# Reception robot with a screen face

**Who and why**
- Bank branches and company receptions want visitors met at the door and sent to the right desk without tying up a clerk.
- A wheeled robot greets, listens and talks, reads a bank card, prints a queue ticket, points the way and leads the visitor there.

**Size and movement**
- At most 1.75 m tall, 650 × 650 mm in plan with arms down, and 60 kg.
- Screen centre 1.25 to 1.6 m above the floor.
- Head turns at least 50° each way and nods 10° each way.
- Two arms point forward, raised at least 75°. They carry nothing.
- Leads at 0.6 m/s or more, over 1:12 ramps and 10 mm sills.

**Power**
- 24 V system, 75 W average draw, 8 hours between charges.
- Charges at a dock or from a plug.

**Must accept**
- ISO 7810 ID-1 cards.
- Ticket rolls 79.5 mm wide, up to 150 mm across, changed by staff without tools.

**Safety and abuse**
- Emergency stop within staff reach.
- Stops before a stair edge, and stays put on a ramp with power off.
- Staff can roll it away with a flat battery.
- No finger trap at the moving head.
- Survives a 400 N push at ankle height and a 20 N tug at an arm's tip from any side.

**Environment**
- Indoors, dry air, mopped floors on one storey, among the public.

**Business**
- 120 a year. Middle price: cost matters, but so does a clean finish.
- We are a small-series equipment maker with a general machine, sheet-metal and assembly shop. Outside suppliers cover moulding, casting, forming, printing, extrusion, painting and electronics.

**Design reasoning**

## What the lobby asks of the machine

I plan for 53 kg, or 520 N. A 1:12 ramp pulls back with 520 / 12 = 43 N. A 10 mm sill is harder. A 50 mm castor wheel needs 20/15 of its load as push, and the front pair carries about 125 N, so the sill asks 167 N. Eight hours at 75 W is 600 Wh.

## Keeping the driven wheels on the floor

1. **Two driven wheels near the middle, four castors at the corners.** The alternative is two driven wheels in front and one castor behind. At this plan size (track 370, castor 430 behind) its best tipping lever is 122 mm, against 147 mm here. Stretched to the 650 mm limit (track 540, castor 510 behind) it reaches 163 mm, but the tail then sweeps at least 535 mm round the axle, among visitors. This base sweeps about 365 mm, and about 410 mm once widened.

2. **The driven wheels are sprung.** With the foot of a 1:12 ramp under the axle, the line between the castors passes 162/12 × 266/428 = 8.4 mm above the floor. Rigid wheels would hang there. Mine drop 12 mm and rise 10 mm on two 12 mm rods each. Two springs of 52 N press each wheel down; with the drive's own weight a tyre carries about 140 N.

3. **60 W motors with 30:1 gearheads.** Each gives 4.5 N m rated and 9 N m peak on a 75 mm radius: 120 N and 240 N for the pair. Ramps stay within the rating; the sill needs the peak. The wheel sits on its own axle in two 6304 bearings, behind a jaw coupling. The gearhead then carries none of the tyre's 140 N.

4. **A folded steel chassis, 4.76 mm thick.** Its middle drops into a channel that holds the feet of the guide rods. One plate with four folds replaces a weldment whose faces would need machining.

5. **A lithium-ion pack, 24 V 30 Ah.** It holds 720 Wh in 5.6 kg. Lead-acid at about 35 Wh/kg would weigh 21 kg and bring the robot to 68 kg, over the limit. The pack lies low, behind the motors.

## Stopping, holding and being pushed

6. **Spring-applied brakes on the motors.** They hold 0.12 × 30 = 3.6 N m a wheel; the ramp asks 43 × 0.075 / 2 = 1.6 N m. From 0.785 m/s they stop the robot in about 0.21 m, with 50 ms of delay.

7. **Four floor sensors look 300 mm beyond the trailing castors.** On the level that exceeds the stopping distance. Down a 1:12 ramp the brakes have only (96 − 43) / 53 = 1.0 m/s² left and need about 0.35 m, so there the robot must drive slower; from 0.6 m/s it needs about 0.2 m. A laser scanner in the gap above the base and four sonar pairs watch for people.

8. **A stop button on the upper back cuts all drives and sets the brakes.** The computer stays on. A release button beside it frees the brakes from three 9 V blocks, so a dead robot can be rolled.

9. **A steel hoop backs the contact strip round the base.** At the wheels it spans 215 mm between lug centres. In 3.04 mm sheet, taken as clamped there, 400 N a third of the way along would give 236 MPa, about the 235 MPa yield, and lugs that turn under the push would raise this. The hoop is therefore made of the chassis's 4.76 mm plate: even on lugs that turn freely it sees 400 × 215 / 4 / (35 × 4.76² / 6) = 163 MPa, and bends 1.3 mm. A test decides.

## A body that opens while standing

10. **A frame carries the load, not the covers.** Four 20 × 20 aluminium profiles, 891 mm long, stand on a steel deck and bring the screen's centre to 1,410 mm. Self-supporting moulded shells would need large tools that 120 robots a year do not repay. The covers are 3 mm ABS, vacuum formed and routed.

11. **The torso parts into front and rear shells, the base cover fore and aft.** The rear base cover is lifted 22 mm and drawn back to reach the battery, and its leads part in a blind-mate connector.

12. **Printer and paper ride on a tray behind a locked door.** It slides out 150 mm, and the roll lifts from open slots by hand.

## Head and arms that visitors will grab

13. **Pan first, tilt above it.** Mounting the head on the pan motor's shaft would leave no way through the axis for its five leads. Instead a 20:60 gear pair turns a sleeve with a 22 mm bore. It gives 1.9 N m rated; swinging a head of about 2 kg up to speed in 0.2 s takes about 0.2 N m.

14. **A worm motor tilts the head and holds it without power.** The head's centre lies about 0.07 m from the axis in plan at full nod: 20 N × 0.07 = 1.4 N m, against 2.5 N m available. A ring slips at 3 N m if someone pushes.

15. **Neck covers are swept about the tilt axis.** The gap to the head then stays narrow as it nods.

16. **One joint per arm.** An elbow adds a drive and wiring, and pointing does not need it. The arm weighs about 0.4 kg and asks 0.4 × 9.81 × 0.2 = 0.8 N m; the stepper gives 2.5. A clutch slips at 4 N m, which is 9 N at the tip. A sideways tug of 20 N puts 8.9 N m into the 12 mm shaft, or 52 MPa at the outer bearing.

## Making it, at 120 a year

- **Covers and arm blades:** vacuum formed ABS. Formers are cheap, but every wall needs draft. The flat door is cut from ABS sheet.
- **Curved inserts, neck covers, shell blocks:** PA12 powder printing, with no tools.
- **Chassis, deck, brackets, trays:** laser-cut sheet, most of it bent.
- **Bearing seats and shafts:** milled or turned, with related seats cut in one set-up.
- **Slot window and light bands:** laser-cut acrylic; the bands are bent hot.
- **Bought:** motors, brakes, bearings, castors, battery, computer, display, printer, sensors, slides.

## Leads

- Twenty leads rise from the base through one slit rubber grommet to the boards and the computer.
- Leads from the head and shoulders come down beside the uprights through two rubber combs.
- Head leads twist in the neck's bore. The arms have no wires.

## Order of assembly

1. Build the drive units, then set them in the chassis with castors, springs and bridges.
2. Add drivers, scanner, connector, posts and bumper.
3. Fit the deck with its uprights, then the hem.
4. Fit the printer shelf, electronics and rear panel.
5. Bolt on the plate with shoulders and neck; build the head.
6. Slide in battery and paper; close the base covers, then the torso shells.
7. Push on the arms; set the zeros and test the stop circuit.

Battery, paper, base covers and torso shells go in late, so they come out with the robot standing.

## Check against the brief

- **Height, plan:** height met, 1,555 of 1,750 mm. The plan, now 548 × 570 mm, grows to 625 × 590 mm with the wider base. That leaves 25 mm across and 60 mm lengthwise for the foam edge; to be checked once its depth is known.
- **Mass:** to be weighed with the wider base and foam edge, for which the estimate of 53 kg leaves 7 kg.
- **Screen centre:** met, 1,410 mm, within 1,250 to 1,600.
- **Head and arms:** met; 60° turn, 15° nod, 90° raise, against 50°, 10° and 75°.
- **Speed:** met on a clear floor; 0.785 m/s at 24 V, about 0.69 at 21 V, against 0.6. Not shown with a visitor close by, where the robot creeps; the distance at which it slows must be worked out with the foam edge.
- **Ramp, driving and holding:** met by calculation; 43 N against 120 N rated, 1.6 N m against 3.6 N m.
- **Sill:** to be tested. Grip is 280 × 0.7 = 196 N against 167 N, a thin margin. The wider base adds load to the castors, and 22 N more on the front pair would use it up. That load must be worked out anew, and larger castors fitted if it is too high.
- **Supply and running time:** 24 V; 720 / 75 = 9.6 h when new, and 8 h until the pack has aged to 600 / 720 = 83%. The average draw is to be tested.
- **Charging:** contacts and socket fitted; docking to be tested.
- **Cards and rolls:** met; a 0.76 mm card has a 2 mm slot, and a 79.5 × 150 mm roll lies between cheeks 82 mm apart, 5.5 mm clear of the printer. Roll change needs a key but no tool.
- **Emergency stop:** fitted, 1,062 mm high; to be tested.
- **Stair edge, finger gaps, 400 N push, arm tug:** to be tested.
- **Rolling when flat:** to be tested; about 20 N expected.
- **Mopped floors:** not shown while wet. The brakes need a grip of 96 / 280 = 0.34, the sill 167 / 280 = 0.60; wet grip has to be measured, and other tyres chosen if it falls short.
- **Cost:** not costed.

Weak spots, all still open:
- With the castors swung inward, a sideways push of about 520 × 0.147 / 1.5 = 51 N at 1.5 m tips it. The far castors lift at about half of that, as the far wheel's springs help the push. The base must grow from 485 to 625 mm in width and take the castors 70 mm further out a side: 520 × 0.217 / 1.5 = 75 N. The base's front and the front castors must also come 20 mm forward; with the centre of mass 19 mm behind the axle, a push from ahead or behind then tips it at 520 × 0.201 / 1.5 = 70 N. The floor sensors must be moved and aimed anew, and a tip test must show that this is enough.
- The contact strip is only 6 mm thick, so the robot creeps at 0.06 m/s near anything it sees. The strip does not cushion a blow at full speed. A deeper foam edge must do so within the 650 mm; its depth has to be worked out and tested, and full speed may have to fall to 0.6 m/s.
- The chest camera sees only about 24° downward past its slot, so a table edge close ahead can pass below its view. The nose camera does not cover this: its 60° view reaches a 750 mm high edge only from about 0.9 m ahead. The slot must be taller and the camera tipped down, and the view then tested at a table.

The wider base, the foam edge and the chest camera's new view are not yet in the model that follows. All three hold up its release: without them a visitor could be hurt.

design.py (build123d, millimetres) builds the pieces and their assembly, and ends with product, the parts list, where each made piece names the folder of its shop programs. Its other words: bodies: what moves as one, the first standing still; joins: how the copies of a body hold; joints: a tree, each at 0 in the pose drawn; stops: copies that meet at the end of a range; couples: gears, screws, belts and cables; rolls: how it runs on the floor; springs: their two ends; cables: drawn only; order: each copy with the way it comes from, and how far; show: about six seconds of the product at work; along: threaded on before the wire is fixed; yearly: how many are made in a year; spec: the ratings, loads, sizes and flows of such a product; drives: what moves each axis; tools: tool points with their payload. Part 1 of 5:

FILE: design.py
"""Reception robot: two sprung drive wheels, a panning and tilting screen head, two blade arms."""
import functools
import math

from build123d import *


# ---- Stock and standards
PLATE, SHEET, THIN = 4.76, 3.04, 1.9  # metal gauges
WALL, ARM_WALL, PRINT_WALL = 3, 2, 2  # formed and printed covers
DRAFT, BOND, PAINT_T, EDGE = 3, 0.1, 0.08, 0.5  # degrees; glue line; filler and paint; lead-in chamfer
RUN, SLIP, PRESS = 0.04, 0.02, 0.02  # fits, taken on the shaft
SEAT = 0.01  # interference of a bearing's ring (k5 shaft, M7 bore) and of an m6 dowel
PITCH = {2.5: 0.45, 3: 0.5, 4: 0.7, 5: 0.8, 6: 1, 8: 1.25}
CLEAR = {2.5: 2.9, 3: 3.4, 4: 4.5, 5: 5.5, 6: 6.6, 8: 9}
KEY_AF = {2.5: 2, 3: 2.5, 4: 3, 5: 4, 6: 5, 8: 6}
BEARINGS = {"6304": (20, 52, 15), "6806": (30, 42, 7), "6001": (12, 28, 8), "688": (8, 16, 5)}  # bore, outside, width
SHAFT_CLIPS = {12: (11.5, 1, 2), 20: (19, 1.2, 2.8), 30: (29, 1.5, 2.3)}  # groove, thickness, breadth: DIN 471, and at 30 the lugless SW ring, which opens to 34.6
BORE_CLIPS = {28: (29.4, 1.2, 2.9), 52: (55, 2, 4.7)}  # DIN 472
CLIP_PLAY = 0.1
FAR = 400  # from the middle to beyond any cover

# ---- Base cover, band, bumper and hem
CHASSIS_Z, BASE_TOP, HEM_LOW, HEM_TOP = 70, 203, 242, 351
# Plan rows: height, front, rear, half width at the front corners, at the widest and at the rear corners, bulge of the ends, corner radius
BASE_ROWS = [(CHASSIS_Z, -248, 305, 216, 234, 222, 14, 27), (120, -245, 302, 213, 231, 219, 14, 27), (BASE_TOP, -228, 290, 208, 226, 214, 12, 24)]
HEM_ROWS = [(228, -229, 285, 199, 229, 204, 13, 14), (266, -227, 282, 195, 226, 201, 16, 14), (300, -225, 279, 192, 223, 198, 21, 14), (330, -223, 272, 189, 214, 192, 27, 14), (HEM_TOP, -221, 261, 186, 201, 185, 31, 14)]
WIDEST_Y = 60
BASE_EDGE, HEM_EDGE = 7, 6  # radius of the top edges
NOSE_W, NOSE_Y, NOSE_TOP, NOSE_FLANK = 108, -244, 199, 35
DOCK_W, DOCK_Y = 160, 300  # flat for the docking camera and the charging contacts
SENSOR_Z, SONAR_X, SONAR_PITCH, SONAR_D, EYE_D = 145, 118, 22, 16, 36
REAR_SONAR_X, DOCK_EYE_Z = 165, 165
BAND_Z, BAND_H, BAND_T, BAND_OFF = 104.5, 25, 2, 2.4
LED_PITCH, LED_HOLE, LED_END = 1000 / 30, 9, 14  # stock tape, 30 a metre; no LED lies nearer the seam than LED_END
LED, TAPE_W, TAPE_T = (5, 5, 1.6), 10, 0.4  # 5050 chips
SAFETY_EDGE = (35, 6)  # the black rim, a contact strip round the bumper: height, thickness
BUMPER_H, BUMPER_OUT = SAFETY_EDGE[0], 2.7  # a hoop of PLATE that backs the whole strip and bridges the wheels, where 400 N bend it by 1.3 at most
BUMPER_Z = CHASSIS_Z - BUMPER_H / 2
LUG, LUG_SCREW, LUG_HOLE = (40, 24), 30, 6  # welded inside the hoop, and screwed under the chassis; depths are taken from the hoop
LUG_AT = [(x, y) for x in (-115, 0, 115) for y in (-215, 270)] + [(x, y) for x in (-195, 195) for y in (-106, 106)]
COVER_SEAM = -110  # the two covers part at the front posts, and slide off fore and aft
COVER_SCREWS, COVER_SCREW_Z = (-190, COVER_SEAM - 9, COVER_SEAM + 9, 243), 81  # along each flank
COVER_BLOCK, COVER_BLOCK_SCREW = (24, 16, 12), 19  # depths are taken from the skin
HEM_OPENING = (240, 200, 20)
CONTACT, CONTACT_EDGE, CONTACT_TAP = (48, 10, 10), 1.5, 6.2  # charging bars
CONTACT_AT, CONTACT_SCREWS = [(51, 182), (-51, 182)], (-16, 0, 16)  # the middle screw is the terminal
TERMINAL_D = 8
DIODES, DIODES_AT = (60, 40, 14), (-52, 246)  # one for each charging inlet, under the top of the battery cover
SWITCH_AT, SWITCH_D, SOCKET_AT, SOCKET_D = (52, 155), 23, (-52, 155), 16

# ---- Torso
# Rows: height, half width, half depth, fullness
TORSO_ROWS = [(325, 192, 221, 3.7), (HEM_TOP, 189, 212, 3.7), (390, 184, 191, 3.6), (435, 172, 162, 3.4), (480, 158, 134, 3.2), (530, 149, 117, 3), (575, 154, 121, 3), (630, 160, 127, 3), (720, 164, 132, 3), (870, 164, 137, 3),
              (1010, 164, 140, 3), (1085, 164, 135, 3), (1140, 162, 121, 2.9), (1177, 152, 103, 2.7), (1197, 134, 87, 2.5), (1204, 112, 78, 2.3), (1206, 84, 72, 2.05), (1208, 71, 70, 2), (1213, 69, 69, 2), (1226, 69, 69, 2)]
TORSO_TOP, SEAM, BACK_Y, WAIST_Z = 1208, 0.3, 120, 530  # the rim that slides under the collar, half the gap of a seam, the flat of the back
SLOT = (1152, 114, 13)  # height above the floor, width, height: the depth camera's window
CARD = (1016, 124, 166)
PAPER = (870, 118, 9)
STRIP = (666, 178, 23)
SLOT_BACK, PAPER_BACK, STRIP_BACK = -105, -124, -112  # flats behind the inserts
LENS_AT, LENS_D, LENS_L = [(x, 0) for x in (-40, -15, 10, 40)], 7, 2  # the barrels of the depth camera's imagers and projector
PANE, PANE_GAP = (110.5, 9.5, 2), 0.5  # the flat window in the slot, and the air between it and the lenses
PANE_Y = SLOT_BACK - LENS_L - PANE_GAP
BEZEL_PLAY, BEZEL_LEAD = 0.25, 0.3  # round the window and each barrel; their lead-in
PAPER_W, PAPER_LIP = 84, 96  # for 79.5 mm ticket paper
MIC_PITCH, MIC_D = 33, 6
CARD_Y, CARD_R, CARD_FLOOR = -153, 22, -143
READER = (43, 162, 20)
READER_SLOT, READER_SCREWS = 8, 120  # the slot takes an ISO 7810 ID-1 card
DOOR = (917, 150, 206)
DOOR_GAP, HINGE_PITCH, HINGE, HINGE_HOLES = 1, 120, (40, 40, 1.2), (26, 24)
LOCK_X, LOCK_D, LOCK_FLATS, LOCK_L, LOCK_PLAY = 56, 19, 16, 16, 0.4
STOP_Z, STOP_HOLE = 1062, 22.3  # IEC 60947-5-1 panel hole
RESET_X, RELEASE_X, RESET_D = 50, -50, 16  # the reset button and the brakes' release button
VENT_W, VENT_PITCH = 5, 12
BLOCK_Z, SKIRT_BLOCK_Z, BLOCK = (790, 1050), 400, (126, 48, 22)  # shell blocks: inner face, length, height
BLOCK_SCREW_X, SEAM_SCREW_Y = 137, 13

# ---- Arms
SHOULDER_Z, ARM_X, ARM_SPLAY, ARM_FACE = 1120, 196, 9.5, 169.5
# Rows of the former: along the blade from the shoulder, half breadth, height outside and inside of the parting
ARM_ROWS = [(52, 3, 1.5, 1.5), (47, 14, 5, 7), (35, 27, 11, 17), (16, 38, 18, 26), (-10, 45, 23, 29), (-70, 48, 29, 28), (-150, 45, 30, 22), (-260, 34, 24, 14), (-350, 22, 15, 7), (-415, 11, 7, 3.5), (-442, 5, 3, 2), (-450, 2, 1, 1)]
SHAFT_HOLE = 16
CORE_W, CORE_Z, CORE_BOSS = 18, (-60, 24), (38, 25)  # the rib that ties both halves to the flange

# ---- Head and neck
HEAD_Z, HEAD_W, HEAD_H = 1398, 340, 315
HEAD_OUTLINE = [(0, 157.5), (60, 156), (105, 148), (141, 127), (163, 94), (170, 45), (167, -8), (153, -62), (126, -107), (79, -143), (0, -157.5)]  # one half, from the crown down
FACE_Y, HEAD_SEAM, HEAD_BACK = -75, -63, 85
# Rows: depth, and how far the outline is drawn in
FACE_ROWS = ((FACE_Y, 10), (-74, 5.6), (-71, 2), (-67, 0.5), (HEAD_SEAM, 0), (-52, -0.7))
SKULL_ROWS = ((-76, -0.7), (HEAD_SEAM, 0), (-40, 1.4), (-15, 5), (15, 14), (42, 30), (63, 53), (78, 81), (HEAD_BACK, 110))
WINDOW = (1410, 213, 134)
CAMERA_Z, CAMERA_D = 1525, 12
NECK_OPENING, NECK_FOOT = (182, 1299.2, 1283.8, 10), 144  # width, crown, shoulders, corner radius; width at the ring: too near cowl and throat for a finger
RING_D, RING_Z, RING_TOP = 148, 1209, 1218
COLUMN = (92, 96, 26)
COLUMN_TOP, COLUMN_NOTCH = 1266, 1250
SHROUD_ROWS, SHROUD_Y = [(RING_TOP, 69, 48), (COLUMN_TOP, 85, 54)], 10  # height, half width, half depth
SHROUD_SCREWS, SHROUD_BOSS = [(53, 27), (-53, 27)], (11, 8)
COWL_ANGLE = 46  # the shroud runs on round the tilt axis, so far above level, into the skull
THROAT = (67.7, 62.5, 79)  # the front of the neck is a barrel about the tilt axis, 3 inside the chin's rim: radius in the middle and at the ends, half length
APRON = (-30, -44)  # between these depths the ring's top falls away, and stays 14 under the chin at a full nod
THROAT_FOOT, THROAT_KNEE, THROAT_TOP, THROAT_BACK = 66, 1244, 1274, -6  # the guard: half width at the ring, where its flanks turn upright, its top and its rear edge
THROAT_SCREWS, THROAT_BOSS = [(39, -57), (-39, -57)], (12, 10)

# ---- Chassis and wheel drives
CHASSIS_TOP = CHASSIS_Z + PLATE
WHEEL_D, WHEEL_W, TRACK, RIM_D, TYRE_BORE = 150, 36, 370, 128, 122
LIP_D, LIP_W = 132, 2  # a lip on each side keeps the tyre on its rim
AXLE_Z = WHEEL_D / 2
ROD_D, ROD_L, ROD_X, ROD_Y = 12, 168, 134, 52
BRIDGE_Z = BASE_TOP - WALL - 3 - PLATE
FLOOR_TOP = BRIDGE_Z - ROD_L
CHANNEL_X, CHANNEL_Y, WING_Y, CHASSIS_IN, CHASSIS_R = 152, 72, 92, 6, 5
CASTOR_AT = [(168, -185), (-168, -185), (173, 243), (-173, 243)]  # as far out as they swivel, 4 clear of the bumper
CASTOR_D, CASTOR_TRAIL, CASTOR_PLATE, CASTOR_HOLES = 50, 23, 60, 48
CARRIAGE_X, CARRIAGE = 115, (38, 132, 70)
GEARHEAD_PILOT, GEARHEAD_HOLES = 50, 49.5  # 60 mm planetary gearhead flange
DRIVE_SHAFT, DRIVE_SHAFT_L, COUPLING_D, COUPLING_L, COUPLING_HUB, GRUB_IN = 12, 19, 25, 30, 11, 6
SHAFT_IN = COUPLING_HUB - 0.5  # both shafts end short of the spider; the coupling lies against the axle's shoulder
COUPLING_X = CARRIAGE_X + DRIVE_SHAFT_L - SHAFT_IN
BUSH, BUSH_PLAY = (12, 16, 20), 0.08  # play once it is pressed in
BRAKE_AT, BRAKE = 91, (48, 20)  # on the tail of the wheel motor: from the flange; diameter, length
DROP, BUMP = 12, 10  # wheel travel down and up; the foot and the crest of a 1:12 ramp take 9
SPRING_D, SPRING_WIRE, SPRING_COILS, SPRING_FREE, GUIDE_FLANGE = 21, 2.2, 13, 98, 3  # 52 N each: the tyres grip enough for a 10 mm sill, and the castors stay down under the brakes
CARRIAGE_TOP = AXLE_Z + CARRIAGE[2] / 2
SPRING_L = BRIDGE_Z - GUIDE_FLANGE - CARRIAGE_TOP
# Turned pieces are lists of (diameter, length) along their axis.
CARTRIDGE_X, CARTRIDGE, CARTRIDGE_BORE = 150, [(GEARHEAD_PILOT - SLIP, 3), (82, 6), (60, 33)], [(44, 7), (52 - SEAT, 35)]
WHEEL_BEARING_X = CARTRIDGE_X + CARTRIDGE_BORE[0][1]
AXLE_X, AXLE = COUPLING_X + COUPLING_L - SHAFT_IN, [(DRIVE_SHAFT - SLIP, SHAFT_IN), (20 + SEAT, 33.5), (26, 7), (20 - SLIP, 19.5)]
TYRE_X = (TRACK - WHEEL_W) / 2
HUB_X, HUB, HUB_BORE = TYRE_X - LIP_W, [(LIP_D, WHEEL_W + 2 * LIP_W), (38, 9)], [(116, 29), (20, 20)]
KEY, KEY_DEPTHS, KEY_X = (6, 6, 14), (3.5, 2.8), 204  # DIN 6885 A; depth in shaft and hub
AXLE_FLAT = 8.5
HUB_END = HUB_X + sum(length for _, length in HUB)
BATTERY, BATTERY_Y = (220, 125, 114), 146
STRAP_W, STRAP_FOOT, STRAP_SCREW_X = 40, 136, 127
FOAM, SQUEEZED = 3, 2
DRIVER, DRIVER_AT, DRIVER_SCREWS = (60, 86, 28), (102, -158), 76
SCANNER, SCANNER_Y, SCANNER_Z, SCANNER_SCREWS = (60, 60, 48), -170, 160, 40
STAND_W, STAND_X, STAND_FOOT, STAND_SCREW_X = 64, 50, 70, 61
POST_AT, POST_D = (150, -COVER_SEAM), 19.05
EDGE_WAY, EDGE_OUTLET, EDGE_OUTLET_HOLE = (185, -128), (8, 8), 9  # the safety edge's lead comes up here; its rubber outlet through the bumper: diameter, length
RESERVE, RESERVE_AT, RESERVE_SCREWS = (32, 80, 56), (-173, 165), 70  # holds three 6LR61 blocks, which free the brakes of a dead robot
# The battery cover's leads pass a drawer connector, which mates as the cover is lowered
DRAWER, DRAWER_AT, DRAWER_FLANGE, DRAWER_SCREWS = (22, 40, 12), (173, 170), (26, 58, 3), 49
# Its places, which hold for both halves: column, row, diameter of the lead. Plus and minus come back from the main switch
DRAWER_PINS = {"battery plus": (0, 3, 3.6), "battery minus": (1, 3, 3.6), "charge": (2, 3, 4), "plus": (0, 2, 3.6), "minus": (1, 2, 3.6), "charge sense": (2, 2, 3),
               "rear band": (0, 1, 3), "docking camera": (1, 1, 3.5), "left rear sonar": (0, 0, 3), "right rear sonar": (1, 0, 3)}
DRAWER_SPAN, DRAWER_NOSE = 24, (17, 35, 12)  # between its two brackets when mated
HANGER_W, HANGER_HALF, HANGER_FOOT, HANGER_SCREW = 32, 31, 49, 42.5
HANGER_H = (BASE_TOP - WALL - BOND - CHASSIS_TOP - DRAWER_SPAN) / 2
LOOM_Y, LOOM_SLOT, LOOM_SHEET = -38, (96, 30), (116, 50, 3)
FEED_Y, SIGNAL_Y, SAFETY_Y = LOOM_Y - 7, LOOM_Y, LOOM_Y + 7  # the loom rises in three rows
# Its leads: x, row, diameter
LOOM = {"plus": (-35, FEED_Y, 3.6), "minus": (-42, FEED_Y, 3.6), "left supply": (36, FEED_Y, 5), "right supply": (17, FEED_Y, 5), "scanner": (0, FEED_Y, 3.5), "nose camera": (-11, FEED_Y, 3.5), "docking camera": (-24, FEED_Y, 3.5),
        "left drive": (27, SIGNAL_Y, 3.5), "right drive": (9, SIGNAL_Y, 3.5), "left sonar": (-6, SIGNAL_Y, 3), "right sonar": (-17, SIGNAL_Y, 3), "front band": (-24, SIGNAL_Y, 3), "rear band": (-32, SIGNAL_Y, 3), "charge sense": (-39, SIGNAL_Y, 3),
        "left brake": (14, SAFETY_Y, 3), "right brake": (-14, SAFETY_Y, 3), "left rear sonar": (-20, SAFETY_Y, 3), "right rear sonar": (-26, SAFETY_Y, 3), "reserve": (-32, SAFETY_Y, 3), "edge": (-38, SAFETY_Y, 3)}

# ---- Frame and equipment
DECK_TOP, DECK_IN = 253, 9
DECK_Z = DECK_TOP - SHEET
HEM_POST_AT, HEM_POST_D = (140, 135), 12.7
# Four floor sensors on the deck look out through the scanner gap. Each beam meets the floor 300 beyond a trailing castor and 60 outside it; a stop from full speed takes 215
FLOOR_X, FLOOR_Y, FLOOR_SPLAY, FLOOR_DIP = 112, (-161, 217), 22, 40  # the brackets' bends; degrees outward, and below level
FLOOR_SENSOR, FLOOR_SENSOR_SCREWS, FLOOR_HOLE, FLOOR_WINDOW = (20, 44, 14), 36, 10, (26, 11)
FLOOR_BRACKET, FLOOR_LENS, FLOOR_FOOT_SCREW = (48, 24, 32), 19, 16  # width, foot, flange; from the bend to the lens, and to the foot's screws
PROFILE, UPRIGHT_AT, UPRIGHT_L, UPRIGHT_TAP = 20, (95, 65), 891, 15  # 20 x 20 profile, slot 6
SLOT_W, SLOT_LIP, SLOT_CAVITY, SLOT_DEPTH = 6.2, 1.8, 11, 6
LOCATING_D = 4.3  # drilled across the uprights: the tip of each slot screw enters one, which sets the heights
FRAME_X, FRAME_Y, FRAME_TOP = UPRIGHT_AT[0] + PROFILE / 2, UPRIGHT_AT[1] + PROFILE / 2, DECK_TOP + UPRIGHT_L
TRAY_Z, PANEL_Z, SCREW_IN = (372, 762), (596, 802), 14
BOARD, BOARD_T, BOARD_R, BOARD_STAND = (150, 100), 1.6, 3, 10
BOARD_HOLES = [(x, y) for x in (-70, 0, 70) for y in (-45, 45)]
POWER_Z, MOTION_Z = 440, 560
COMPUTER, COMPUTER_Z, COMPUTER_SCREWS = (150, 116, 48), 690, 75  # VESA 75
SPEAKER, SPEAKER_CUT, SPEAKER_SCREWS, SPEAKER_AT = 78, 73, 63, (42, 752)
FAN, FAN_T, FAN_SCREWS, FAN_Z, GUARD_T = 80, 25, 71.5, 655, 1.6
GRILLE_D, GRILLE_PITCH, GROMMET_D = 9, 11, 16
AMPLIFIER, AMPLIFIER_AT, AMPLIFIER_SCREWS = (30, 60, 16), (64, 655), 50
SHELF_Z, SHELF_Y, SHELF_SIDE = 812, (-116, 84), 30
SLIDE, SLIDE_X, SLIDE_TRAVEL, SLIDE_WEB = (27, 200, 10), 27, 150, 4.5  # printer and roll pull out through the door on two slides
SLIDE_Y, SLIDE_Z, SLIDE_SCREWS = sum(SHELF_Y) / 2, SHELF_Z + THIN, ((-84, 84), (-14, 92))  # along the fixed and the moving rail
PULL_W, PULL_Y, PULL_LIP, PULL_Z = 120, (-118, 114), 15, SLIDE_Z + SLIDE[2]
PRINTER_Z = PULL_Z + THIN
REGULATOR, REGULATOR_AT, REGULATOR_SCREWS = (30, 60, 16), (-66, 20), 50
COMB, COMB_Z, COMB_PITCH, COMB_SLOT, LANE_X = (18, 108, 5), SHELF_Z + 14, 10, 2.6, (91, 97)  # grips the leads that run down each side
PRINTER, PRINTER_Y, PRINTER_SCREWS = (118, 79, 80), -82, (90, 50)
ROLL_D, ROLL_W, ROLL_CORE, ROLL_Y, SPINDLE_Z = 150, 79.5, 18, 38, 911
HOLDER_X, HOLDER_W, HOLDER_SCREWS, SPINDLE_D = 41, 56, 36, 12.7  # its cheeks keep the roll within 1.3 of the paper's way
SPINDLE = [(SPINDLE_D, 2 * HOLDER_X + 12)]
SPINDLE_NECK = 8
BRACKET_H, BRACKET_X, BRACKET_SCREW_Z = 32, 150, -22

# ---- Shoulders
NECK_Z = FRAME_TOP + PLATE
HOUSING_X, HOUSING = 81, (68, 56, 2 * (FRAME_TOP - SHOULDER_Z))
HOUSING_BORE, HOUSING_SCREWS = [(35, 33), (28 - SEAT, 35)], [(x, y) for x in (102, 138) for y in (-22, 22)]
STEPPER_HOLES, STEPPER_SHAFT = (36, 47), 8
CLUTCH_X, CLUTCH_L = HOUSING_X + 6, 26
ARM_SPACER, ARM_SPACER_BORE = [(28 - RUN, 10)], [(24, 10)]  # spreads the bearings for a sideways pull on the arm
# A second spacer lies between the inner rings, so the force that presses the shaft in goes to a tube under the far ring and passes no ball; its collar centres it until then
ARM_INNER_SPACER, ARM_INNER_SPACER_BORE = [(16, 1.5), (23, 7), (16, 1.5)], [(12.2, 10)]
ARM_BEARING_X = HOUSING_X + HOUSING_BORE[0][1] + 4
ARM_BEARING_END = ARM_BEARING_X + 2 * BEARINGS["6001"][2] + ARM_SPACER[0][1]
ARM_SHAFT_X, ARM_SHAFT = HOUSING_X + 20, [(STEPPER_SHAFT - SLIP, 13), (12 + SEAT, 30), (16, 4), (12 - SLIP, 44)]
FLANGE_X, FLANGE, FLANGE_BORE, FLANGE_GRUB = ARM_FACE + ARM_WALL, [(34, 3), (26, 17.5)], [(12, 20.5)], 182
CLUTCH_FLAT, FLANGE_FLAT = 10, [FLANGE_GRUB - ARM_SHAFT_X + s * 4 for s in (-1, 1)]
HOME_D, HOME_L, HOME_GAP = 8, 30, 0.8  # M8 x 1 inductive switch, which senses to 1.5
HOME_X, FLAG_R = CLUTCH_X + CLUTCH_L - GRUB_IN, 15.2  # it sees the button head of the clutch's second screw

# ---- Pan and tilt
MODULE, GEAR_TEETH, PINION_TEETH, TOOTH_W, BACKLASH = 1, 60, 20, 7, 0.08
PINION_Y = MODULE * (GEAR_TEETH + PINION_TEETH) / 2
SUPPORT_D, SUPPORT_H, SUPPORT_SCREWS = 104, 26, [(x, y) for x in (-32, 32) for y in (-26, 26)]
PAN_BORE, PAN_SPACER, PAN_SPACER_BORE = [(37, 5), (42 - SEAT, 21)], [(42 - RUN, 7)], [(38, 7)]
PAN_INNER_SPACER, PAN_INNER_SPACER_BORE = [(33.5, 1), (37, 5), (33.5, 1)], [(30.2, 7)]  # takes the pressing force from ring to ring, as in the shoulders
PAN_MOTOR_D, PAN_MOTOR_Y, PAN_MOTOR_Z, PAN_MOTOR_BOSS = 37, PINION_Y + 7, NECK_Z + SUPPORT_H - 4, 12
PAN_MOTOR_SCREWS = [(15.5 * math.cos(math.radians(a)), PAN_MOTOR_Y + 15.5 * math.sin(math.radians(a))) for a in (0, 60, 120, 180)]
RETAINER_D, RETAINER_BORE, RETAINER_SCREWS = 62, 38.5, [(26.5 * math.cos(math.radians(a)), 26.5 * math.sin(math.radians(a))) for a in (30, 150, 270)]
GEAR_Z = NECK_Z + SUPPORT_H + 5
GEAR, GEAR_BORE = [(MODULE * (GEAR_TEETH + 2), TOOTH_W), (50, 10)], [(34, TOOTH_W + 10)]
PINION, PINION_BORE = [(MODULE * (PINION_TEETH + 2), TOOTH_W), (16, 7)], [(6, TOOTH_W + 7)]
LIMIT_Z, LIMIT_SCREW_X, LIMIT_R, LIMIT_W = GEAR_Z + GEAR_BORE[0][1], 21.5, 42, 12
PAN, TILT, ARM_BACK, ARM_FORWARD, OVERRUN = 60, 15, 20, 90, 5
PIN_D, PIN_L, PIN_IN = 8, 40, 14
PIN_ANGLE = PAN + OVERRUN + math.degrees(math.asin((LIMIT_W + PIN_D) / 2 / LIMIT_R))
PIN_AT = [(s * LIMIT_R * math.sin(math.radians(PIN_ANGLE)), -LIMIT_R * math.cos(math.radians(PIN_ANGLE))) for s in (1, -1)]
SLEEVE_Z, SLEEVE_BORE, SLEEVE_SCREWS, COLLAR_SEAT = NECK_Z + 1, 22, 25, 46
SLEEVE = [(30 + SEAT, SUPPORT_H - 1), (34 - SLIP, LIMIT_Z - NECK_Z - SUPPORT_H), (36, RING_TOP - 15 - LIMIT_Z), (57, 15 - PRINT_WALL), (COLLAR_SEAT, PRINT_WALL)]
TILT_Z, YOKE_X, YOKE_W = 1275, 26, 44
WORM_HOLES = [(y, z) for y in (-15, 15) for z in (-13, 35)]  # 58 x 40 worm gear motor
TILT_HUB, TILT_W, TILT_PAD, TILT_GRUB, TILT_SHAFT = 28, 46, (22, 50), 19.5, 8
TILT_BORE = [(TILT_SHAFT, 28.5), (18, 17.5)]
SLIP_X, SLIP_HUB, SLIP_BORE = 6, [(16.5, 10), (18 - RUN, 9.5)], [(TILT_SHAFT, 19.5)]  # carries the tolerance ring that slips at 3 N m, so 11 N at the crown turn the head against its worm
DOWEL, DOWEL_IN, DOWEL_R, DOWEL_ANGLE, DOWEL_SWING = (6, 20), 14.8, 17, 135, TILT + 2  # stops a head that is pushed past its range
DOWEL_AT = (DOWEL_R * math.cos(math.radians(DOWEL_ANGLE)), DOWEL_R * math.sin(math.radians(DOWEL_ANGLE)))
TILT_SCREWS = [(x, z) for x in (-15, 15) for z in (29, 43)]
CUP, CUP_BORE, CUP_SCREW = [(34, 14)], [(16 - SEAT, 5), (13, 9)], 12.5
TILT_PIN_IN, TILT_PIN_GRUB, MAGNET = 14, 7, (6, 3)  # the pin slips in, and a set screw holds it on a flat
TILT_PIN_FLAT = [TILT_PIN_GRUB + s * 3.5 for s in (-1, 1)]
TILT_PIN = [(TILT_SHAFT - SLIP, TILT_PIN_IN), (10, YOKE_X + SHEET - TILT_W / 2), (TILT_SHAFT + SEAT / 2, 10)]
HEAD_PLATE_Y, HEAD_PLATE = -51, (240, 1292, 1541)  # its rear face; width, bottom, top
PLATE_FRONT = HEAD_PLATE_Y - SHEET
DISPLAY, DISPLAY_SCREWS = (232, 152, 16), 75  # VESA 75
CAMERA, CAMERA_SCREWS = (32, 26, 10), 24
BOSS_AT, BOSS_D = [(x, z) for x in (-100, 100) for z in (1312, 1508)], 19.05
BOSS_L = PLATE_FRONT - FACE_Y - WALL
STAY_AT, STAY_D, STAY_L = [(x, HEAD_Z + z) for x in (-19, 19) for z in (-22, 22)], 9.525, HEAD_BACK - WALL - HEAD_PLATE_Y
# Sockets on the two boards: x, y
POWER_PLUGS = {"battery": (40, -40), "left drive": (-52, -40), "right drive": (-34, -40), "motion": (-56, 41), "stop": (-36, 41), "computer": (-18, 41), "printer": (16, 41), "amplifier": (30, 41), "fan": (46, 41), "display": (58, 41),
               "link": (-64, 28)}
MOTION_PLUGS = {"supply": (-56, -41), "left drive": (-37, -41), "right drive": (-17, -41), "left sonar": (12, -41), "right sonar": (24, -41), "front band": (37, -41), "rear band": (49, -41), "charge sense": (60, -41),
                "left shoulder": (-58, 41), "left home": (-45, 41), "pan": (-29, 41), "pan home": (-13, 41), "tilt": (12, 41), "tilt encoder": (24, 41), "right home": (40, 41), "right shoulder": (58, 41), "computer": (66, 0),
                "link": (-65, -30), "left brake": (-22, -31), "right brake": (-8, -31), "left rear sonar": (13, -32), "right rear sonar": (25, -32), "left floor": (38, -32), "right floor": (51, -32), "edge": (64, -32),
                "left rear floor": (50, -14), "right rear floor": (62, -14), "reserve": (33, -8), "release": (41, 8)}
INSERT_D, INSERT_L, BOSS_HOLE = 5, 6, 10  # M4 heat-set insert

UP = (Align.CENTER, Align.CENTER, Align.MIN)
DOWN = (Align.CENTER, Align.CENTER, Align.MAX)
CUT = Mode.SUBTRACT


# ================================================================ Common features
def on(point, way, across=None):
    """A place whose z points along way."""
    return Plane(point, x_dir=across, z_dir=way).location


def corners(x, y):
    return [(x, y), (-x, y), (-x, -y), (x, -y)]


def block(x0, x1, y0, y1, z0, z1):
    return Solid.make_box(x1 - x0, y1 - y0, z1 - z0, Plane((x0, y0, z0)))


def length_of(steps):
    return sum(length for _, length in steps)


def contour(steps, way=1, edge=EDGE):
    """Points (radius, z) of a stepped outside (1) or bore (-1), with a lead-in on every edge that stands out."""
    points, z = [], 0
    for k, (d, length) in enumerate(steps):
        rise = [way * (d - steps[i][0]) / 2 if 0 <= i < len(steps) else 9 for i in (k - 1, k + 1)]
        first, last = (min(edge, 0.3 * r) if r > 0 else 0 for r in rise)
        points += [(d / 2 - way * first, z)] * bool(first) + [(d / 2, z + first), (d / 2, z + length - last)] + [(d / 2 - way * last, z + length)] * bool(last)
        z += length
    return points


def turned(steps, bore=None, edge=EDGE):
    """Half the section of a turned piece, to revolve about z."""
    inside = contour(bore, -1, edge) if bore else [(0, 0), (0, length_of(steps))]
    return Face(Wire.make_polygon([(r, 0, z) for r, z in contour(steps, 1, edge) + inside[::-1]]))


def room(bore):
    """Half the section of the room in a stepped bore."""
    return Face(Wire.make_polygon([(r, 0, z) for r, z in contour(bore, -1) + [(0, length_of(bore)), (0, 0)]]))


def ring(outer, inner, z, width):
    """Section of a ring or a groove, to revolve about z."""
    return Face(Wire.make_polygon([(inner / 2, 0, z), (outer / 2, 0, z), (outer / 2, 0, z + width), (inner / 2, 0, z + width)]))


@functools.cache
def drilled(d, depth, thread=0, thread_depth=0):
    """A blind hole down from z = 0, with the drill's point."""
    mouth = [(thread / 2, 0), (thread / 2, -thread_depth), (d / 2, -thread_depth)] if thread else [(d / 2, 0)]
    points = [(0, 0), *mouth, (d / 2, -depth), (0, -depth - 0.3 * d)]
    return Solid.revolve(Face(Wire.make_polygon([(r, 0, z) for r, z in points])), 360, Axis.Z)


def tapped(d, depth):
    return drilled(d - PITCH[d], depth + 3 * PITCH[d], d, depth)


def bent(path, t, radius):
    """Section of a bent sheet on the xy plane: path is one face of it, and the metal lies to the left."""
    path = [Vector(*p) for p in path]
    ways = [(b - a).normalized() for a, b in zip(path, path[1:])]
    lefts = [Vector(-w.Y, w.X) for w in ways]
    other = [p + (a + b) * (t / (1 + a.dot(b))) for p, a, b in zip(path, lefts[:1] + lefts, lefts + lefts[-1:])]
    with BuildSketch() as section:
        with BuildLine():
            Polyline(path + other[::-1], close=True)
        make_face()
        for k in range(1, len(path) - 1):
            inner, outer = (other[k], path[k]) if ways[k - 1].cross(ways[k]).Z > 0 else (path[k], other[k])
            for point, r in ((inner, radius), (outer, radius + t)):
                fillet(section.vertices().sort_by_distance(point)[0], r)
    return section.sketch


def hat(half, height, foot):
    return [(-foot, 0), (-half - THIN, 0), (-half - THIN, height), (half + THIN, height), (half + THIN, 0), (foot, 0)]


def teeth(count):
    """Outline of an involute spur gear, 20 degrees, with a tooth on +x."""
    pitch, involute = MODULE * count / 2, lambda a: math.tan(a) - a
    base, root, tip = pitch * math.cos(math.radians(20)), pitch - 1.25 * MODULE, pitch + MODULE
    half = (math.pi * MODULE / 2 - BACKLASH) / 2 / pitch + involute(math.radians(20))
    start = max(base, root + 0.2 * MODULE)
    flank = [(r, half - involute(math.acos(min(base / r, 1)))) for r in (root, start, (start + tip) / 2, tip)]
    at = lambda r, a: Vector(r * math.cos(a), r * math.sin(a))
    edges = []
    for k in range(count):
        mid, gap = 2 * math.pi * k / count, 2 * math.pi * (k + 0.5) / count
        up, down = ([at(r, mid + s * a) for r, a in flank] for s in (-1, 1))
        edges += [Edge.make_line(*up[:2]), Edge.make_three_point_arc(*up[1:]), Edge.make_three_point_arc(up[3], at(tip, mid), down[3]), Edge.make_three_point_arc(*down[:0:-1]),
                  Edge.make_line(down[1], down[0]), Edge.make_three_point_arc(down[0], at(root, gap), at(root, 2 * gap - mid - flank[0][1]))]
    return Face(Wire(edges))


# ================================================================ Sculpted bodies
def even(rows, count):
    """Rows at even steps, on curves that pass through the given ones and never overshoot them."""
    steps = [math.dist(a[:3], b[:3]) ** 0.6 for a, b in zip(rows, rows[1:])]
    rates = [[(v - u) / h for u, v in zip(a, b)] for a, b, h in zip(rows, rows[1:], steps)]
    slopes = [rates[0], *([2 * p * q / (p + q) if p * q > 0 else 0 for p, q in zip(a, b)] for a, b in zip(rates, rates[1:])), rates[-1]]
    out = []
    for i in range(count):
        s, k = i * sum(steps) / (count - 1), 0
        while k < len(steps) - 1 and s > steps[k]:
            s, k = s - steps[k], k + 1
        t, h = s / steps[k], steps[k]
        out.append([(1 + 2 * t) * (1 - t) ** 2 * a + t * (1 - t) ** 2 * h * p + t * t * (3 - 2 * t) * b + t * t * (t - 1) * h * q for a, b, p, q in zip(rows[k], rows[k + 1], slopes[k], slopes[k + 1])])
    return out


def neighbours(rows):
    return [(rows[max(k - 1, 0)], row, rows[min(k + 1, len(rows) - 1)]) for k, row in enumerate(rows)]


def half_oval(half, depth, n, angle):
    """A point of half an oval of fullness n; its flanks lean by the draft, and run on past the parting."""
    c, s = math.cos(angle), math.sin(angle)
    r = (abs(c) ** n + max(s, 0) ** n) ** (-1 / n)
    return half * r * c - depth * r * s * c * math.tan(math.radians(DRAFT)), depth * r * s


@functools.cache
def torso_body(inset=0):
    """The front half of the torso as a solid, inset under its skin."""
    def point(row, angle):
        x, y = half_oval(*row[1:], angle)
        return Vector(x, -y, row[0])

    sections = []
    for before, row, after in neighbours(even(TORSO_ROWS, 44)):
        points = []
        for a in (i * math.pi / 20 for i in range(-1, 22)):
            rise = Vector(0, 0, 1) if row in (before, after) else point(after, a) - point(before, a)
            points.append(point(row, a) + (point(row, a + 0.01) - point(row, a - 0.01)).cross(rise).normalized() * inset)
        sections.append(Wire([Edge.make_spline(points, parameters=list(range(len(points)))), Edge.make_line(points[-1], points[0])]))
    return Solid.make_loft(sections)


@functools.cache
def back_body(inset=0):
    """The rear half: the same form turned round, with a flat for the door."""
    return torso_body(inset).rotate(Axis.Z, 180) - block(-200, 200, BACK_Y - inset, 300, WAIST_Z, 1300)


def skin_place(body, start, way):
    """Where a line from start meets the skin, with z along the outward normal."""
    point, normal = min(body.find_intersection_points(Axis(start, way)), key=lambda hit: (hit[0] - Vector(start)).length)
    normal = normal if normal.dot(Vector(way)) < 0 else -normal
    return on(point, normal, Vector(0, 0, 1).cross(normal))


@functools.cache
def seam_places():
    """The screws that hold the rear shell, on both flanks."""
    heights = [SKIRT_BLOCK_Z] + [z + BLOCK[2] / 2 for z in BLOCK_Z]
    return [skin_place(back_body(), (s * FAR, SEAM_SCREW_Y, z), (-s, 0, 0)) for z in heights for s in (1, -1)]


def front_prism(opening, grow=0, back=0, radius=None):
    """An opening's outline, drawn from y = back out through the front."""
    z, width, height = opening
    with BuildPart() as prism:
        with BuildSketch(Plane.XZ.offset(-back)), Locations((0, z)):
            RectangleRounded(width + 2 * grow, height + 2 * grow, radius + grow) if radius else SlotOverall(width + 2 * grow, height + 2 * grow)
        extrude(amount=300)
    return prism.part.solid()


def between(a, b, z):
    return [u + (v - u) * (z - a[0]) / (b[0] - a[0]) for u, v in zip(a, b)]


def plan(row, inset=0, z=None):
    """Outline of the base or the hem: four arcs with round corners."""
    height, front, rear, at_front, widest, at_rear, bulge, corner = row
    a, b = (at_front, front + bulge), (at_rear, rear - bulge)
    with BuildSketch() as outline:
        with BuildLine():
            ThreePointArc((-a[0], a[1]), (0, front), a)
            ThreePointArc(a, (widest, WIDEST_Y), b)
            ThreePointArc(b, (0, rear), (-b[0], b[1]))
            ThreePointArc((-b[0], b[1]), (-widest, WIDEST_Y), (-a[0], a[1]))
        make_face()
        fillet(outline.vertices(), max(corner, inset + 4))
    arcs = [Edge.make_three_point_arc(*(e @ u + (e.arc_center - e @ u) * (inset / e.radius) for u in (0, 0.5, 1))) for e in outline.edges()]
    return Face(Wire(arcs)).translate((0, 0, height if z is None else z))


def nose(width, y, inset):
    """An upright flat that stands out of the sloping front (y < 0) or back of the base."""
    way, reach, knee = math.copysign(1, y), 40, BASE_ROWS[1][0]
    with BuildPart() as flat:
        for z in (knee + 1, NOSE_TOP - inset):
            face, half = abs(y) - inset - math.tan(math.radians(DRAFT)) * (z - knee), width / 2 - inset / 2
            flank = half + reach * math.tan(math.radians(NOSE_FLANK))
            with BuildSketch(Plane.XY.offset(z)):
                Polygon(*[(way * u, way * v) for u, v in ((flank, face - reach), (half, face), (-half, face), (-flank, face - reach))], align=None)
        loft()
        low = flat.edges().group_by(Axis.Z)[0]
        fillet([e for e in flat.edges() if e not in low and abs(e.center().Y) > abs(y) - 0.8 * reach], WALL + 3 - inset)
    return flat.part


def nose_place(y, x, z):
    """A place on the flat of the nose or the dock, with z pointing out."""
    way, lean = math.copysign(1, y), math.tan(math.radians(DRAFT))
    return on((x, y - way * lean * (z - BASE_ROWS[1][0]), z), (0, way, lean), (-way, 0, 0))


@functools.cache
def base_body(inset=0):
    """The base cover as a solid, inset under its skin; it runs on below the rim."""
    low, knee, top = BASE_ROWS
    with BuildPart() as body:
        loft([plan(row, inset) for row in (between(low, knee, CHASSIS_Z - 12), knee, between(knee, top, BASE_TOP - inset))], ruled=True)
        fillet(body.edges().group_by(Axis.Z)[-1], BASE_EDGE - inset)
        add([nose(NOSE_W, NOSE_Y, inset), nose(DOCK_W, DOCK_Y, inset)])
    return body.part.solid()


@functools.cache
def sonar_places():
    """Two in front, then two behind."""
    return [skin_place(base_body(), (s * x, way * FAR, SENSOR_Z), (0, -way, 0)) for x, way in ((SONAR_X, -1), (REAR_SONAR_X, 1)) for s in (1, -1)]


COVER_LEAN = Rot(0, 90 - math.degrees(math.atan2(BASE_ROWS[0][4] - BASE_ROWS[1][4], BASE_ROWS[1][0] - BASE_ROWS[0][0])), 0)  # from a cover block to its screw


@functools.cache
def cover_places():
    """The blocks behind the flanks of the base, from the front: upright, on the skin, with x pointing out."""
    spots = [skin_place(base_body(), (s * FAR, y, COVER_SCREW_Z), (-s, 0, 0)) for y in COVER_SCREWS for s in (1, -1)]
    return [on(at.position, (0, 0, 1), (at.z_axis.direction.X, at.z_axis.direction.Y, 0)) for at in spots]


@functools.cache
def hem_body(inset=0):
    rows = [*HEM_ROWS[:-1], between(*HEM_ROWS[-2:], HEM_TOP - inset)]
    with BuildPart() as body:
        loft([plan(row, inset * math.hypot(1, (a[4] - b[4]) / (b[0] - a[0]) / 1.5)) for a, row, b in neighbours(rows)])
        fillet(body.edges().group_by(Axis.Z)[-1], HEM_EDGE - inset)
    return body.part.solid()


def band_line(out):
    """The closed line round the base, as it runs at the height of the LEDs and so far outside the cover, but laid at z = 0."""
    return plan(between(*BASE_ROWS[:2], BAND_Z), -out, 0)


def base_half(way, low=-50):
    """All that lies before (-1) or behind (1) the seam of the base."""
    return block(-FAR, FAR, *sorted((COVER_SEAM + way * SEAM, way * FAR)), low, FAR)


@functools.cache
def led_places(way):
    """LEDs on the front (-1) or rear (1) band, spaced along the tape from its middle, with z pointing out."""
    line = band_line(BOND + TAPE_T).outer_wire()
    middle = line.param_at_point(line.closest_points(Vertex(0, way * FAR, 0))[0])
    places = []
    for k in range(-20, 21):
        u = (middle + (k + (way > 0) / 2) * LED_PITCH / line.length) % 1  # in front an LED lies in the middle, behind a gap
        point, along = line.position_at(u), line.tangent_at(u)
        out = along.cross(Vector(0, 0, 1))
        if way * (point.Y - COVER_SEAM) > LED_END:
            places.append(on(point, out if out.dot(point) > 0 else -out, (0, 0, 1)))
    return places


ARM = Pos(ARM_X, 0, SHOULDER_Z) * Rot(0, -ARM_SPLAY, 0)


@functools.cache
def arm_body(side, skin=0):
    """The former of the outer (1) or inner (-1) half of a blade, with a skin on it; the parting is x = 0, the shoulder z = 0."""
    def point(row, angle):
        y, x = half_oval(*row[1:], 2, angle)
        return Vector(side * x, y, row[0])

    sections, skirt, flare = [], Vector(-side * (8 - skin), 0, 0), Vector(0, 1, 0)
    for before, row, after in neighbours(even([(z, half, out if side > 0 else inner) for z, half, out, inner in ARM_ROWS], 24)):
        run = after[0] - before[0]
        taper = (after[1] + after[2] - before[1] - before[2]) / 2 / run
        shift, points = -skin * taper / math.hypot(1, taper), []
        for a in (i * math.pi / 12 for i in range(13)):
            out = (point(row, a + 0.01) - point(row, a - 0.01)).cross(Vector(0, 0, -side)).normalized()
            slope = (point(after, a) - point(before, a)).dot(out) / run
            points.append(point(row, a) + out * (skin * math.hypot(1, slope) + slope * shift) + Vector(0, 0, shift))
        rim = [points[-1], points[-1] + skirt - flare, points[0] + skirt + flare, points[0]]
        sections.append(Wire([Edge.make_spline(points, parameters=list(range(13))), *(Edge.make_line(p, q) for p, q in zip(rim, rim[1:]))]))
    body = Solid.make_loft(sections)
    return body if side > 0 else body - ARM.inverse() * block(100, FLANGE_X - skin, -80, 80, 1000, 1200)


@functools.cache
def head_body(rows, inset=0):
    """The face or the skull as a solid, inset under its skin."""
    outline, sections = HEAD_OUTLINE + [(-x, z) for x, z in HEAD_OUTLINE[-2:0:-1]], []
    line = Edge.make_spline([Vector(x, 0, z) for x, z in outline], periodic=True)
    rim = [(line @ (k / 28), (line % (k / 28)).cross(Vector(0, 1, 0))) for k in range(28)]
    for before, (y, drawn), after in neighbours(even(rows, 2 * len(rows))):
        slope = (after[1] - before[1]) / (after[0] - before[0])
        flat = math.isclose(y, FACE_Y) or math.isclose(y, HEAD_BACK)
        shift, points = -inset * (math.copysign(1, slope) if flat else slope / math.hypot(1, slope)), []
        for at, out in rim:
            shrink = Vector(2 * at.X / HEAD_W, 0, 2 * at.Z / HEAD_H)
            steep = slope * shrink.dot(out)
            points.append(at - shrink * drawn + (0, y + shift, HEAD_Z) - out * (0 if flat else inset * math.hypot(1, steep) + steep * shift))
        sections.append(Wire([Edge.make_spline(points, periodic=True, parameters=list(range(29)))]))
    return Solid.make_loft(sections)


# ================================================================ Covers
def base_openings(way):
    """The slots in the top of the front (-1) or rear (1) cover, all open toward the seam."""
    width, end = (LOOM_SLOT[0], LOOM_Y + LOOM_SLOT[1] / 2) if way > 0 else (SCANNER[0] + 4, SCANNER_Y - SCANNER[1] / 2 - 2)
    mouth, gap = COVER_SEAM - 15 * way, POST_D + 3
    with BuildSketch() as openings:
        with Locations((0, (end + mouth) / 2)):
            RectangleRounded(width, abs(end - mouth), 6)
        with GridLocations(2 * POST_AT[0], 0, 2, 1):
            if way > 0:
                SlotCenterToCenter(2 * POST_AT[1], gap, rotation=90)
            else:
                with Locations((0, COVER_SEAM)):
                    Circle(gap / 2)
    return openings.sketch


def drills(holes, length):
    return [at * Solid.make_cylinder(d / 2, length, Plane.XY.offset(-length / 2)) for at, d in holes]


def base_cover_holes(way):
    """Place and diameter of each hole in the walls of the front (-1) or rear (1) cover."""
    holes = [(at * Pos(s * SONAR_PITCH / 2, 0), SONAR_D + 0.5) for at in sonar_places() for s in (1, -1)]
    holes += [(nose_place(DOCK_Y, x, z) * Pos(u, 0), CLEAR[4] if u else TERMINAL_D + 1) for x, z in CONTACT_AT for u in CONTACT_SCREWS]
    holes += [(skin_place(base_body(), (LED_PITCH / 2, s * FAR, BAND_Z), (0, -s, 0)), 6) for s in (1, -1)]  # for the LED tapes' leads
    holes += [(at * COVER_LEAN, 5.2) for at in cover_places()]  # with play for the formed wall
    holes += [(nose_place(NOSE_Y, 0, SENSOR_Z), EYE_D + 0.5), (nose_place(DOCK_Y, 0, DOCK_EYE_Z), EYE_D + 0.5), (nose_place(DOCK_Y, *SWITCH_AT), SWITCH_D), (nose_place(DOCK_Y, *SOCKET_AT), SOCKET_D)]
    return [(at, d) for at, d in holes if way * (at.position.Y - COVER_SEAM) > 0]


def base_cover(way):
    with BuildPart() as cover:
        add(base_body() & base_half(way, CHASSIS_Z + SEAM))  # clear of the bumper, over which it slides
        add(base_body(WALL), mode=CUT)
        extrude(Pos(0, 0, BASE_TOP) * base_openings(way), -2 * WALL, mode=CUT)
        add(drills(base_cover_holes(way), 4 * WALL), mode=CUT)
    return cover.part


def make_base_cover():
    return base_cover(-1)


def make_battery_cover():
    return base_cover(1)


def make_cover_block():
    deep, wide, high = COVER_BLOCK
    low, wall = CHASSIS_TOP - COVER_SCREW_Z, COVER_LEAN * Pos(0, 0, -WALL - BOND)
    with BuildPart() as piece:
        add(block(-deep, 0, -wide / 2, wide / 2, low, low + high))
        split(bisect_by=Plane(wall), keep=Keep.BOTTOM)
        with Locations(wall):
            Cylinder(INSERT_D / 2, 2 * (INSERT_L + 3), mode=CUT)
        with Locations((-COVER_BLOCK_SCREW, 0)):
            Hole(CLEAR[4] / 2, high)
    return piece.part

def band(way):
    with BuildPart() as strip:
        extrude(band_line(BAND_OFF + BAND_T), BAND_H / 2, both=True)
        extrude(band_line(BAND_OFF), BAND_H, both=True, mode=CUT)
        add(base_half(way), mode=Mode.INTERSECT)
        with Locations(led_places(way)):
            Cylinder(LED_HOLE / 2, 4 * (BAND_OFF + BAND_T), mode=CUT)
    return strip.part


def make_front_band():
    return band(-1)


def make_rear_band():
    return band(1)


def bumper_line(depth):
    """The hoop's outline, so far under its outer face."""
    return plan(BASE_ROWS[0], depth - BUMPER_OUT, 0)


def bumper_seam():
    """The hoop's ends butt behind the middle lug, and are welded."""
    return block(-SEAM, SEAM, 0, FAR, -BUMPER_H, BUMPER_H)


@functools.cache
def bumper_place(x, y):
    """The nearest place on the inside of the hoop: upright, with x pointing out."""
    point = bumper_line(PLATE).outer_wire().closest_points(Vertex(x, y, 0))[0]
    return on(point, (0, 0, 1), point - Vector(x, y))


def lug_places():
    return [Pos(0, 0, CHASSIS_Z - PLATE) * bumper_place(*at) for at in LUG_AT]


def edge_outlet():
    """Where the safety edge's lead passes the hoop, with z pointing in."""
    return bumper_place(*EDGE_WAY) * Pos(PLATE, 0) * Rot(0, -90, 0)


def make_bumper():
    with BuildPart() as bumper:
        extrude(bumper_line(0), BUMPER_H / 2, both=True)
        extrude(bumper_line(PLATE), BUMPER_H, both=True, mode=CUT)
        add([bumper_seam(), *drills([(edge_outlet(), EDGE_OUTLET_HOLE)], 4 * PLATE)], mode=CUT)
    return bumper.part


def make_bumper_lug():
    with BuildPart() as lug:
        with BuildSketch() as outline:
            Rectangle(*LUG, align=(Align.MAX, Align.CENTER))
            fillet(outline.vertices().group_by(Axis.X)[0], 6)
            with Locations((-LUG_SCREW, 0)):
                Circle(LUG_HOLE / 2, mode=CUT)
        extrude(amount=PLATE)
    return lug.part


def hem_openings():
    with BuildSketch() as openings:
        RectangleRounded(*HEM_OPENING)
        with Locations(corners(*HEM_POST_AT)):
            Circle(CLEAR[4] / 2)
    return openings.sketch


def make_hem():
    with BuildPart() as hem:
        add(hem_body())
        split(bisect_by=Plane.XY.offset(HEM_LOW))
        add(hem_body(WALL), mode=CUT)
        extrude(Pos(0, 0, HEM_TOP) * hem_openings(), -2 * WALL, mode=CUT)
    return hem.part


SHAFT_PLACES = [on((s * 165, 0, SHOULDER_Z), (s, 0, 0)) for s in (1, -1)]


def front_openings():
    """What is routed out of the front shell, on the xz plane."""
    with BuildSketch() as openings:
        for z, width, height in (SLOT, PAPER, STRIP):
            with Locations((0, z)):
                SlotOverall(width, height)
        with Locations((0, CARD[0])):
            SlotOverall(READER_SCREWS + 14, 14, rotation=90)  # behind the reader, for its screws and cable
    return openings.sketch


def rear_openings():
    """Door, stop, reset and release buttons, and the slots over fan and speakers."""
    with BuildSketch() as openings:
        with Locations((0, DOOR[0])):
            RectangleRounded(*DOOR[1:], 10)
        with Locations((0, STOP_Z)):
            Circle(STOP_HOLE / 2)
        with Locations((RESET_X, STOP_Z), (RELEASE_X, STOP_Z)):
            Circle(RESET_D / 2 + 0.15)
        for x, z in ((0, FAN_Z), SPEAKER_AT, (-SPEAKER_AT[0], SPEAKER_AT[1])):
            for k in range(-2, 3):
                with Locations((x, z + k * VENT_PITCH)):
                    SlotOverall(2 * math.sqrt((SPEAKER_CUT / 2) ** 2 - (k * VENT_PITCH) ** 2), VENT_W)
        with Locations(hinge_holes(-1)):
            Circle(CLEAR[3] / 2)
    return openings.sketch


def hinge_holes(side):
    return [(-DOOR[1] / 2 + side * HINGE_HOLES[0] / 2, DOOR[0] + a * HINGE_PITCH / 2 + b * HINGE_HOLES[1] / 2) for a in (-1, 1) for b in (-1, 1)]


def make_front_shell():
    with BuildPart() as shell:
        add(torso_body() & block(-300, 300, -300, -SEAM, HEM_TOP + SEAM, TORSO_TOP))
        add(torso_body(WALL), mode=CUT)
        extrude(Plane.XZ * front_openings(), 300, dir=(0, -1, 0), mode=CUT)
        with Locations(SHAFT_PLACES):
            Cylinder(SHAFT_HOLE / 2, 30, mode=CUT)
    return shell.part


def make_rear_shell():
    with BuildPart() as shell:
        add(back_body() & block(-300, 300, SEAM, 300, HEM_TOP + SEAM, TORSO_TOP))
        add(back_body(WALL), mode=CUT)
        extrude(Plane.XZ * rear_openings(), 300, dir=(0, 1, 0), mode=CUT)
        with Locations(SHAFT_PLACES):
            Cylinder(SHAFT_HOLE / 2, 30, mode=CUT)
        with Locations(seam_places()):
            Cylinder(CLEAR[4] / 2, 4 * WALL, mode=CUT)
    return shell.part


def make_door():
    with BuildSketch() as lock:  # the cam lock's cut-out, whose flats keep the barrel from turning
        Circle(LOCK_D / 2 + 0.2)
        Rectangle(2 * LOCK_D, LOCK_FLATS + 0.4, mode=Mode.INTERSECT)
    with BuildPart() as door:
        with BuildSketch():
            RectangleRounded(DOOR[1] - 2 * DOOR_GAP, DOOR[2] - 2 * DOOR_GAP, 10 - DOOR_GAP)
            with Locations([(x, z - DOOR[0]) for x, z in hinge_holes(1)]):
                Circle(CLEAR[3] / 2, mode=CUT)
            with Locations((LOCK_X, 0)):
                add(lock.sketch, mode=CUT)
        extrude(amount=WALL)
    return door.part


def make_door_strike():
    """Bonded behind the door's opening: the door shuts on its front, the cam turns behind it."""
    with BuildPart() as strike:
        Box(20, 44, LOCK_L - WALL - LOCK_PLAY, align=UP)
        chamfer(strike.edges().group_by(Axis.Z)[-1].filter_by(Axis.X), 4)
    return strike.part


def shell_block(places, inner, low):
    """Bonded to the front shell across the seam."""
    with BuildPart() as piece:
        add(torso_body(WALL + BOND) & block(inner, 200, -BLOCK[1] / 2, 0, low, low + BLOCK[2]))
        mirror(about=Plane.XZ)
        with Locations(places[0], Rot(0, 0, 180) * places[1]):
            Cylinder(INSERT_D / 2, 2 * (WALL + INSERT_L + 3), mode=CUT)
    return piece.part


def carrying_block(level):
    with BuildPart() as piece:
        add(shell_block(seam_places()[2 + 2 * level:], BLOCK[0], BLOCK_Z[level]))
        with Locations((BLOCK_SCREW_X, 0, BLOCK_Z[level])):
            Cylinder(INSERT_D / 2, INSERT_L + 3, align=UP, mode=CUT)
    return piece.part


def make_lower_block():
    return carrying_block(0)


def make_upper_block():
    return carrying_block(1)


def make_skirt_block():
    return shell_block(seam_places(), 160, SKIRT_BLOCK_Z - BLOCK[2] / 2)


def insert_body(opening, back):
    """A plug that fills an opening flush with the skin, on a flange that is bonded behind the shell."""
    return (torso_body() & front_prism(opening, -0.3, back)) + (torso_body(WALL + BOND) & front_prism(opening, 4, back))


def make_slot_bezel():
    """Holds the window square to the camera. Each lens has its own hole, so the projector's glare off the window misses the imagers."""
    seat, floor = (SLOT[0], *PANE[:2]), PANE_Y + BOND
    mouth = front_prism(seat, BEZEL_PLAY + BEZEL_LEAD, PANE_Y - PANE[2])
    mouth = mouth.chamfer(BEZEL_LEAD, None, mouth.edges().group_by(Axis.Y)[-1])
    with BuildPart() as bezel:
        add(insert_body(SLOT, SLOT_BACK))
        add(mouth, mode=CUT)
        add(front_prism(seat, BEZEL_PLAY, floor), mode=CUT)
        with Locations(facing_front(SLOT_BACK, 0, SLOT[0])), Locations(LENS_AT):
            radius = LENS_D / 2 + BEZEL_PLAY
            Cylinder(radius, SLOT_BACK - floor, align=UP, mode=CUT)
            Cone(radius + BEZEL_LEAD, radius, BEZEL_LEAD, align=UP, mode=CUT)
    return bezel.part


def make_slot_window():
    """Clear cast acrylic, which passes visible and near-infrared light; the bezel behind it keeps the slot black."""
    with BuildPart() as window:
        with BuildSketch():
            SlotOverall(*PANE[:2])
        extrude(amount=PANE[2])
    return window.part


def make_paper_lip():
    z, width, height = PAPER
    with BuildPart() as lip:
        add(torso_body(WALL + BOND) & front_prism(PAPER, 5, PAPER_BACK))
        add(front_prism(PAPER), mode=CUT)
        add(torso_body(-2) & block(-PAPER_LIP / 2, PAPER_LIP / 2, -200, PAPER_BACK, z - height / 2 + 0.3, z - 0.5))  # the tongue that the ticket lies on
        add(torso_body(WALL + 1) & block(-PAPER_LIP / 2, PAPER_LIP / 2, -200, PAPER_BACK, z - height / 2 - 1, z - 1))
    return lip.part


def make_microphone_strip():
    with BuildPart() as strip:
        add(insert_body(STRIP, STRIP_BACK))
        with BuildSketch(Plane.XZ.offset(-STRIP_BACK)), Locations((0, STRIP[0])):
            RectangleRounded(3 * MIC_PITCH + 24, STRIP[2] - 7, 3)
        extrude(amount=9, mode=CUT)
        with BuildSketch(Plane.XZ), Locations((0, STRIP[0])), GridLocations(MIC_PITCH, 0, 4, 1):
            Circle(MIC_D / 2 + 0.2)
        extrude(amount=200, mode=CUT)
    return strip.part


def make_card_bezel():
    z, width, height = CARD
    channel = READER[0] / 2 + 2.5
    with BuildPart() as bezel:
        add(front_prism(CARD, 0, -120, CARD_R) & block(-99, 99, CARD_Y, 0, 0, 2000))
        fillet(bezel.edges().group_by(Axis.Y)[0], 8)
        for s in (1, -1):  # hollow cheeks
            add(front_prism(CARD, -4, -120, CARD_R) & block(*sorted((s * (channel + PRINT_WALL), s * 99)), CARD_Y + PRINT_WALL + 0.5, 0, 0, 2000), mode=CUT)
        add(block(-channel, channel, -200, CARD_FLOOR, 0, 2000), mode=CUT)
        add(torso_body(-BOND), mode=CUT)
        with BuildSketch(Plane.XZ), Locations((0, z)):
            Circle(5)
            with GridLocations(0, READER_SCREWS, 1, 2):
                Circle(CLEAR[3] / 2)
        extrude(amount=200, mode=CUT)
        with BuildSketch(Plane.XZ), Locations((0, z)), GridLocations(0, READER_SCREWS, 1, 2):
            Circle(4)
        extrude(amount=-CARD_FLOOR - PRINT_WALL, mode=CUT)
    return bezel.part


def arm_half(side):
    with BuildPart() as half:
        add(arm_body(side, ARM_WALL))
        split(bisect_by=Plane.YZ.offset(side * BOND / 2), keep=Keep.TOP if side > 0 else Keep.BOTTOM)
        add(arm_body(side), mode=CUT)
    return half.part


# The shaft's hole, and the way in for the flange's set screw
ARM_HOLES = [(ARM.inverse() * on((ARM_FACE, 0, SHOULDER_Z), (-1, 0, 0)), 13), (ARM.inverse() * on((FLANGE_GRUB, 0, SHOULDER_Z + 48), (0, 0, 1)), 6)]


def make_outer_blade():
    return arm_half(1)


def make_inner_blade():
    with BuildPart() as half:
        add(arm_half(-1))
        add(drills(ARM_HOLES, 24), mode=CUT)
    return half.part
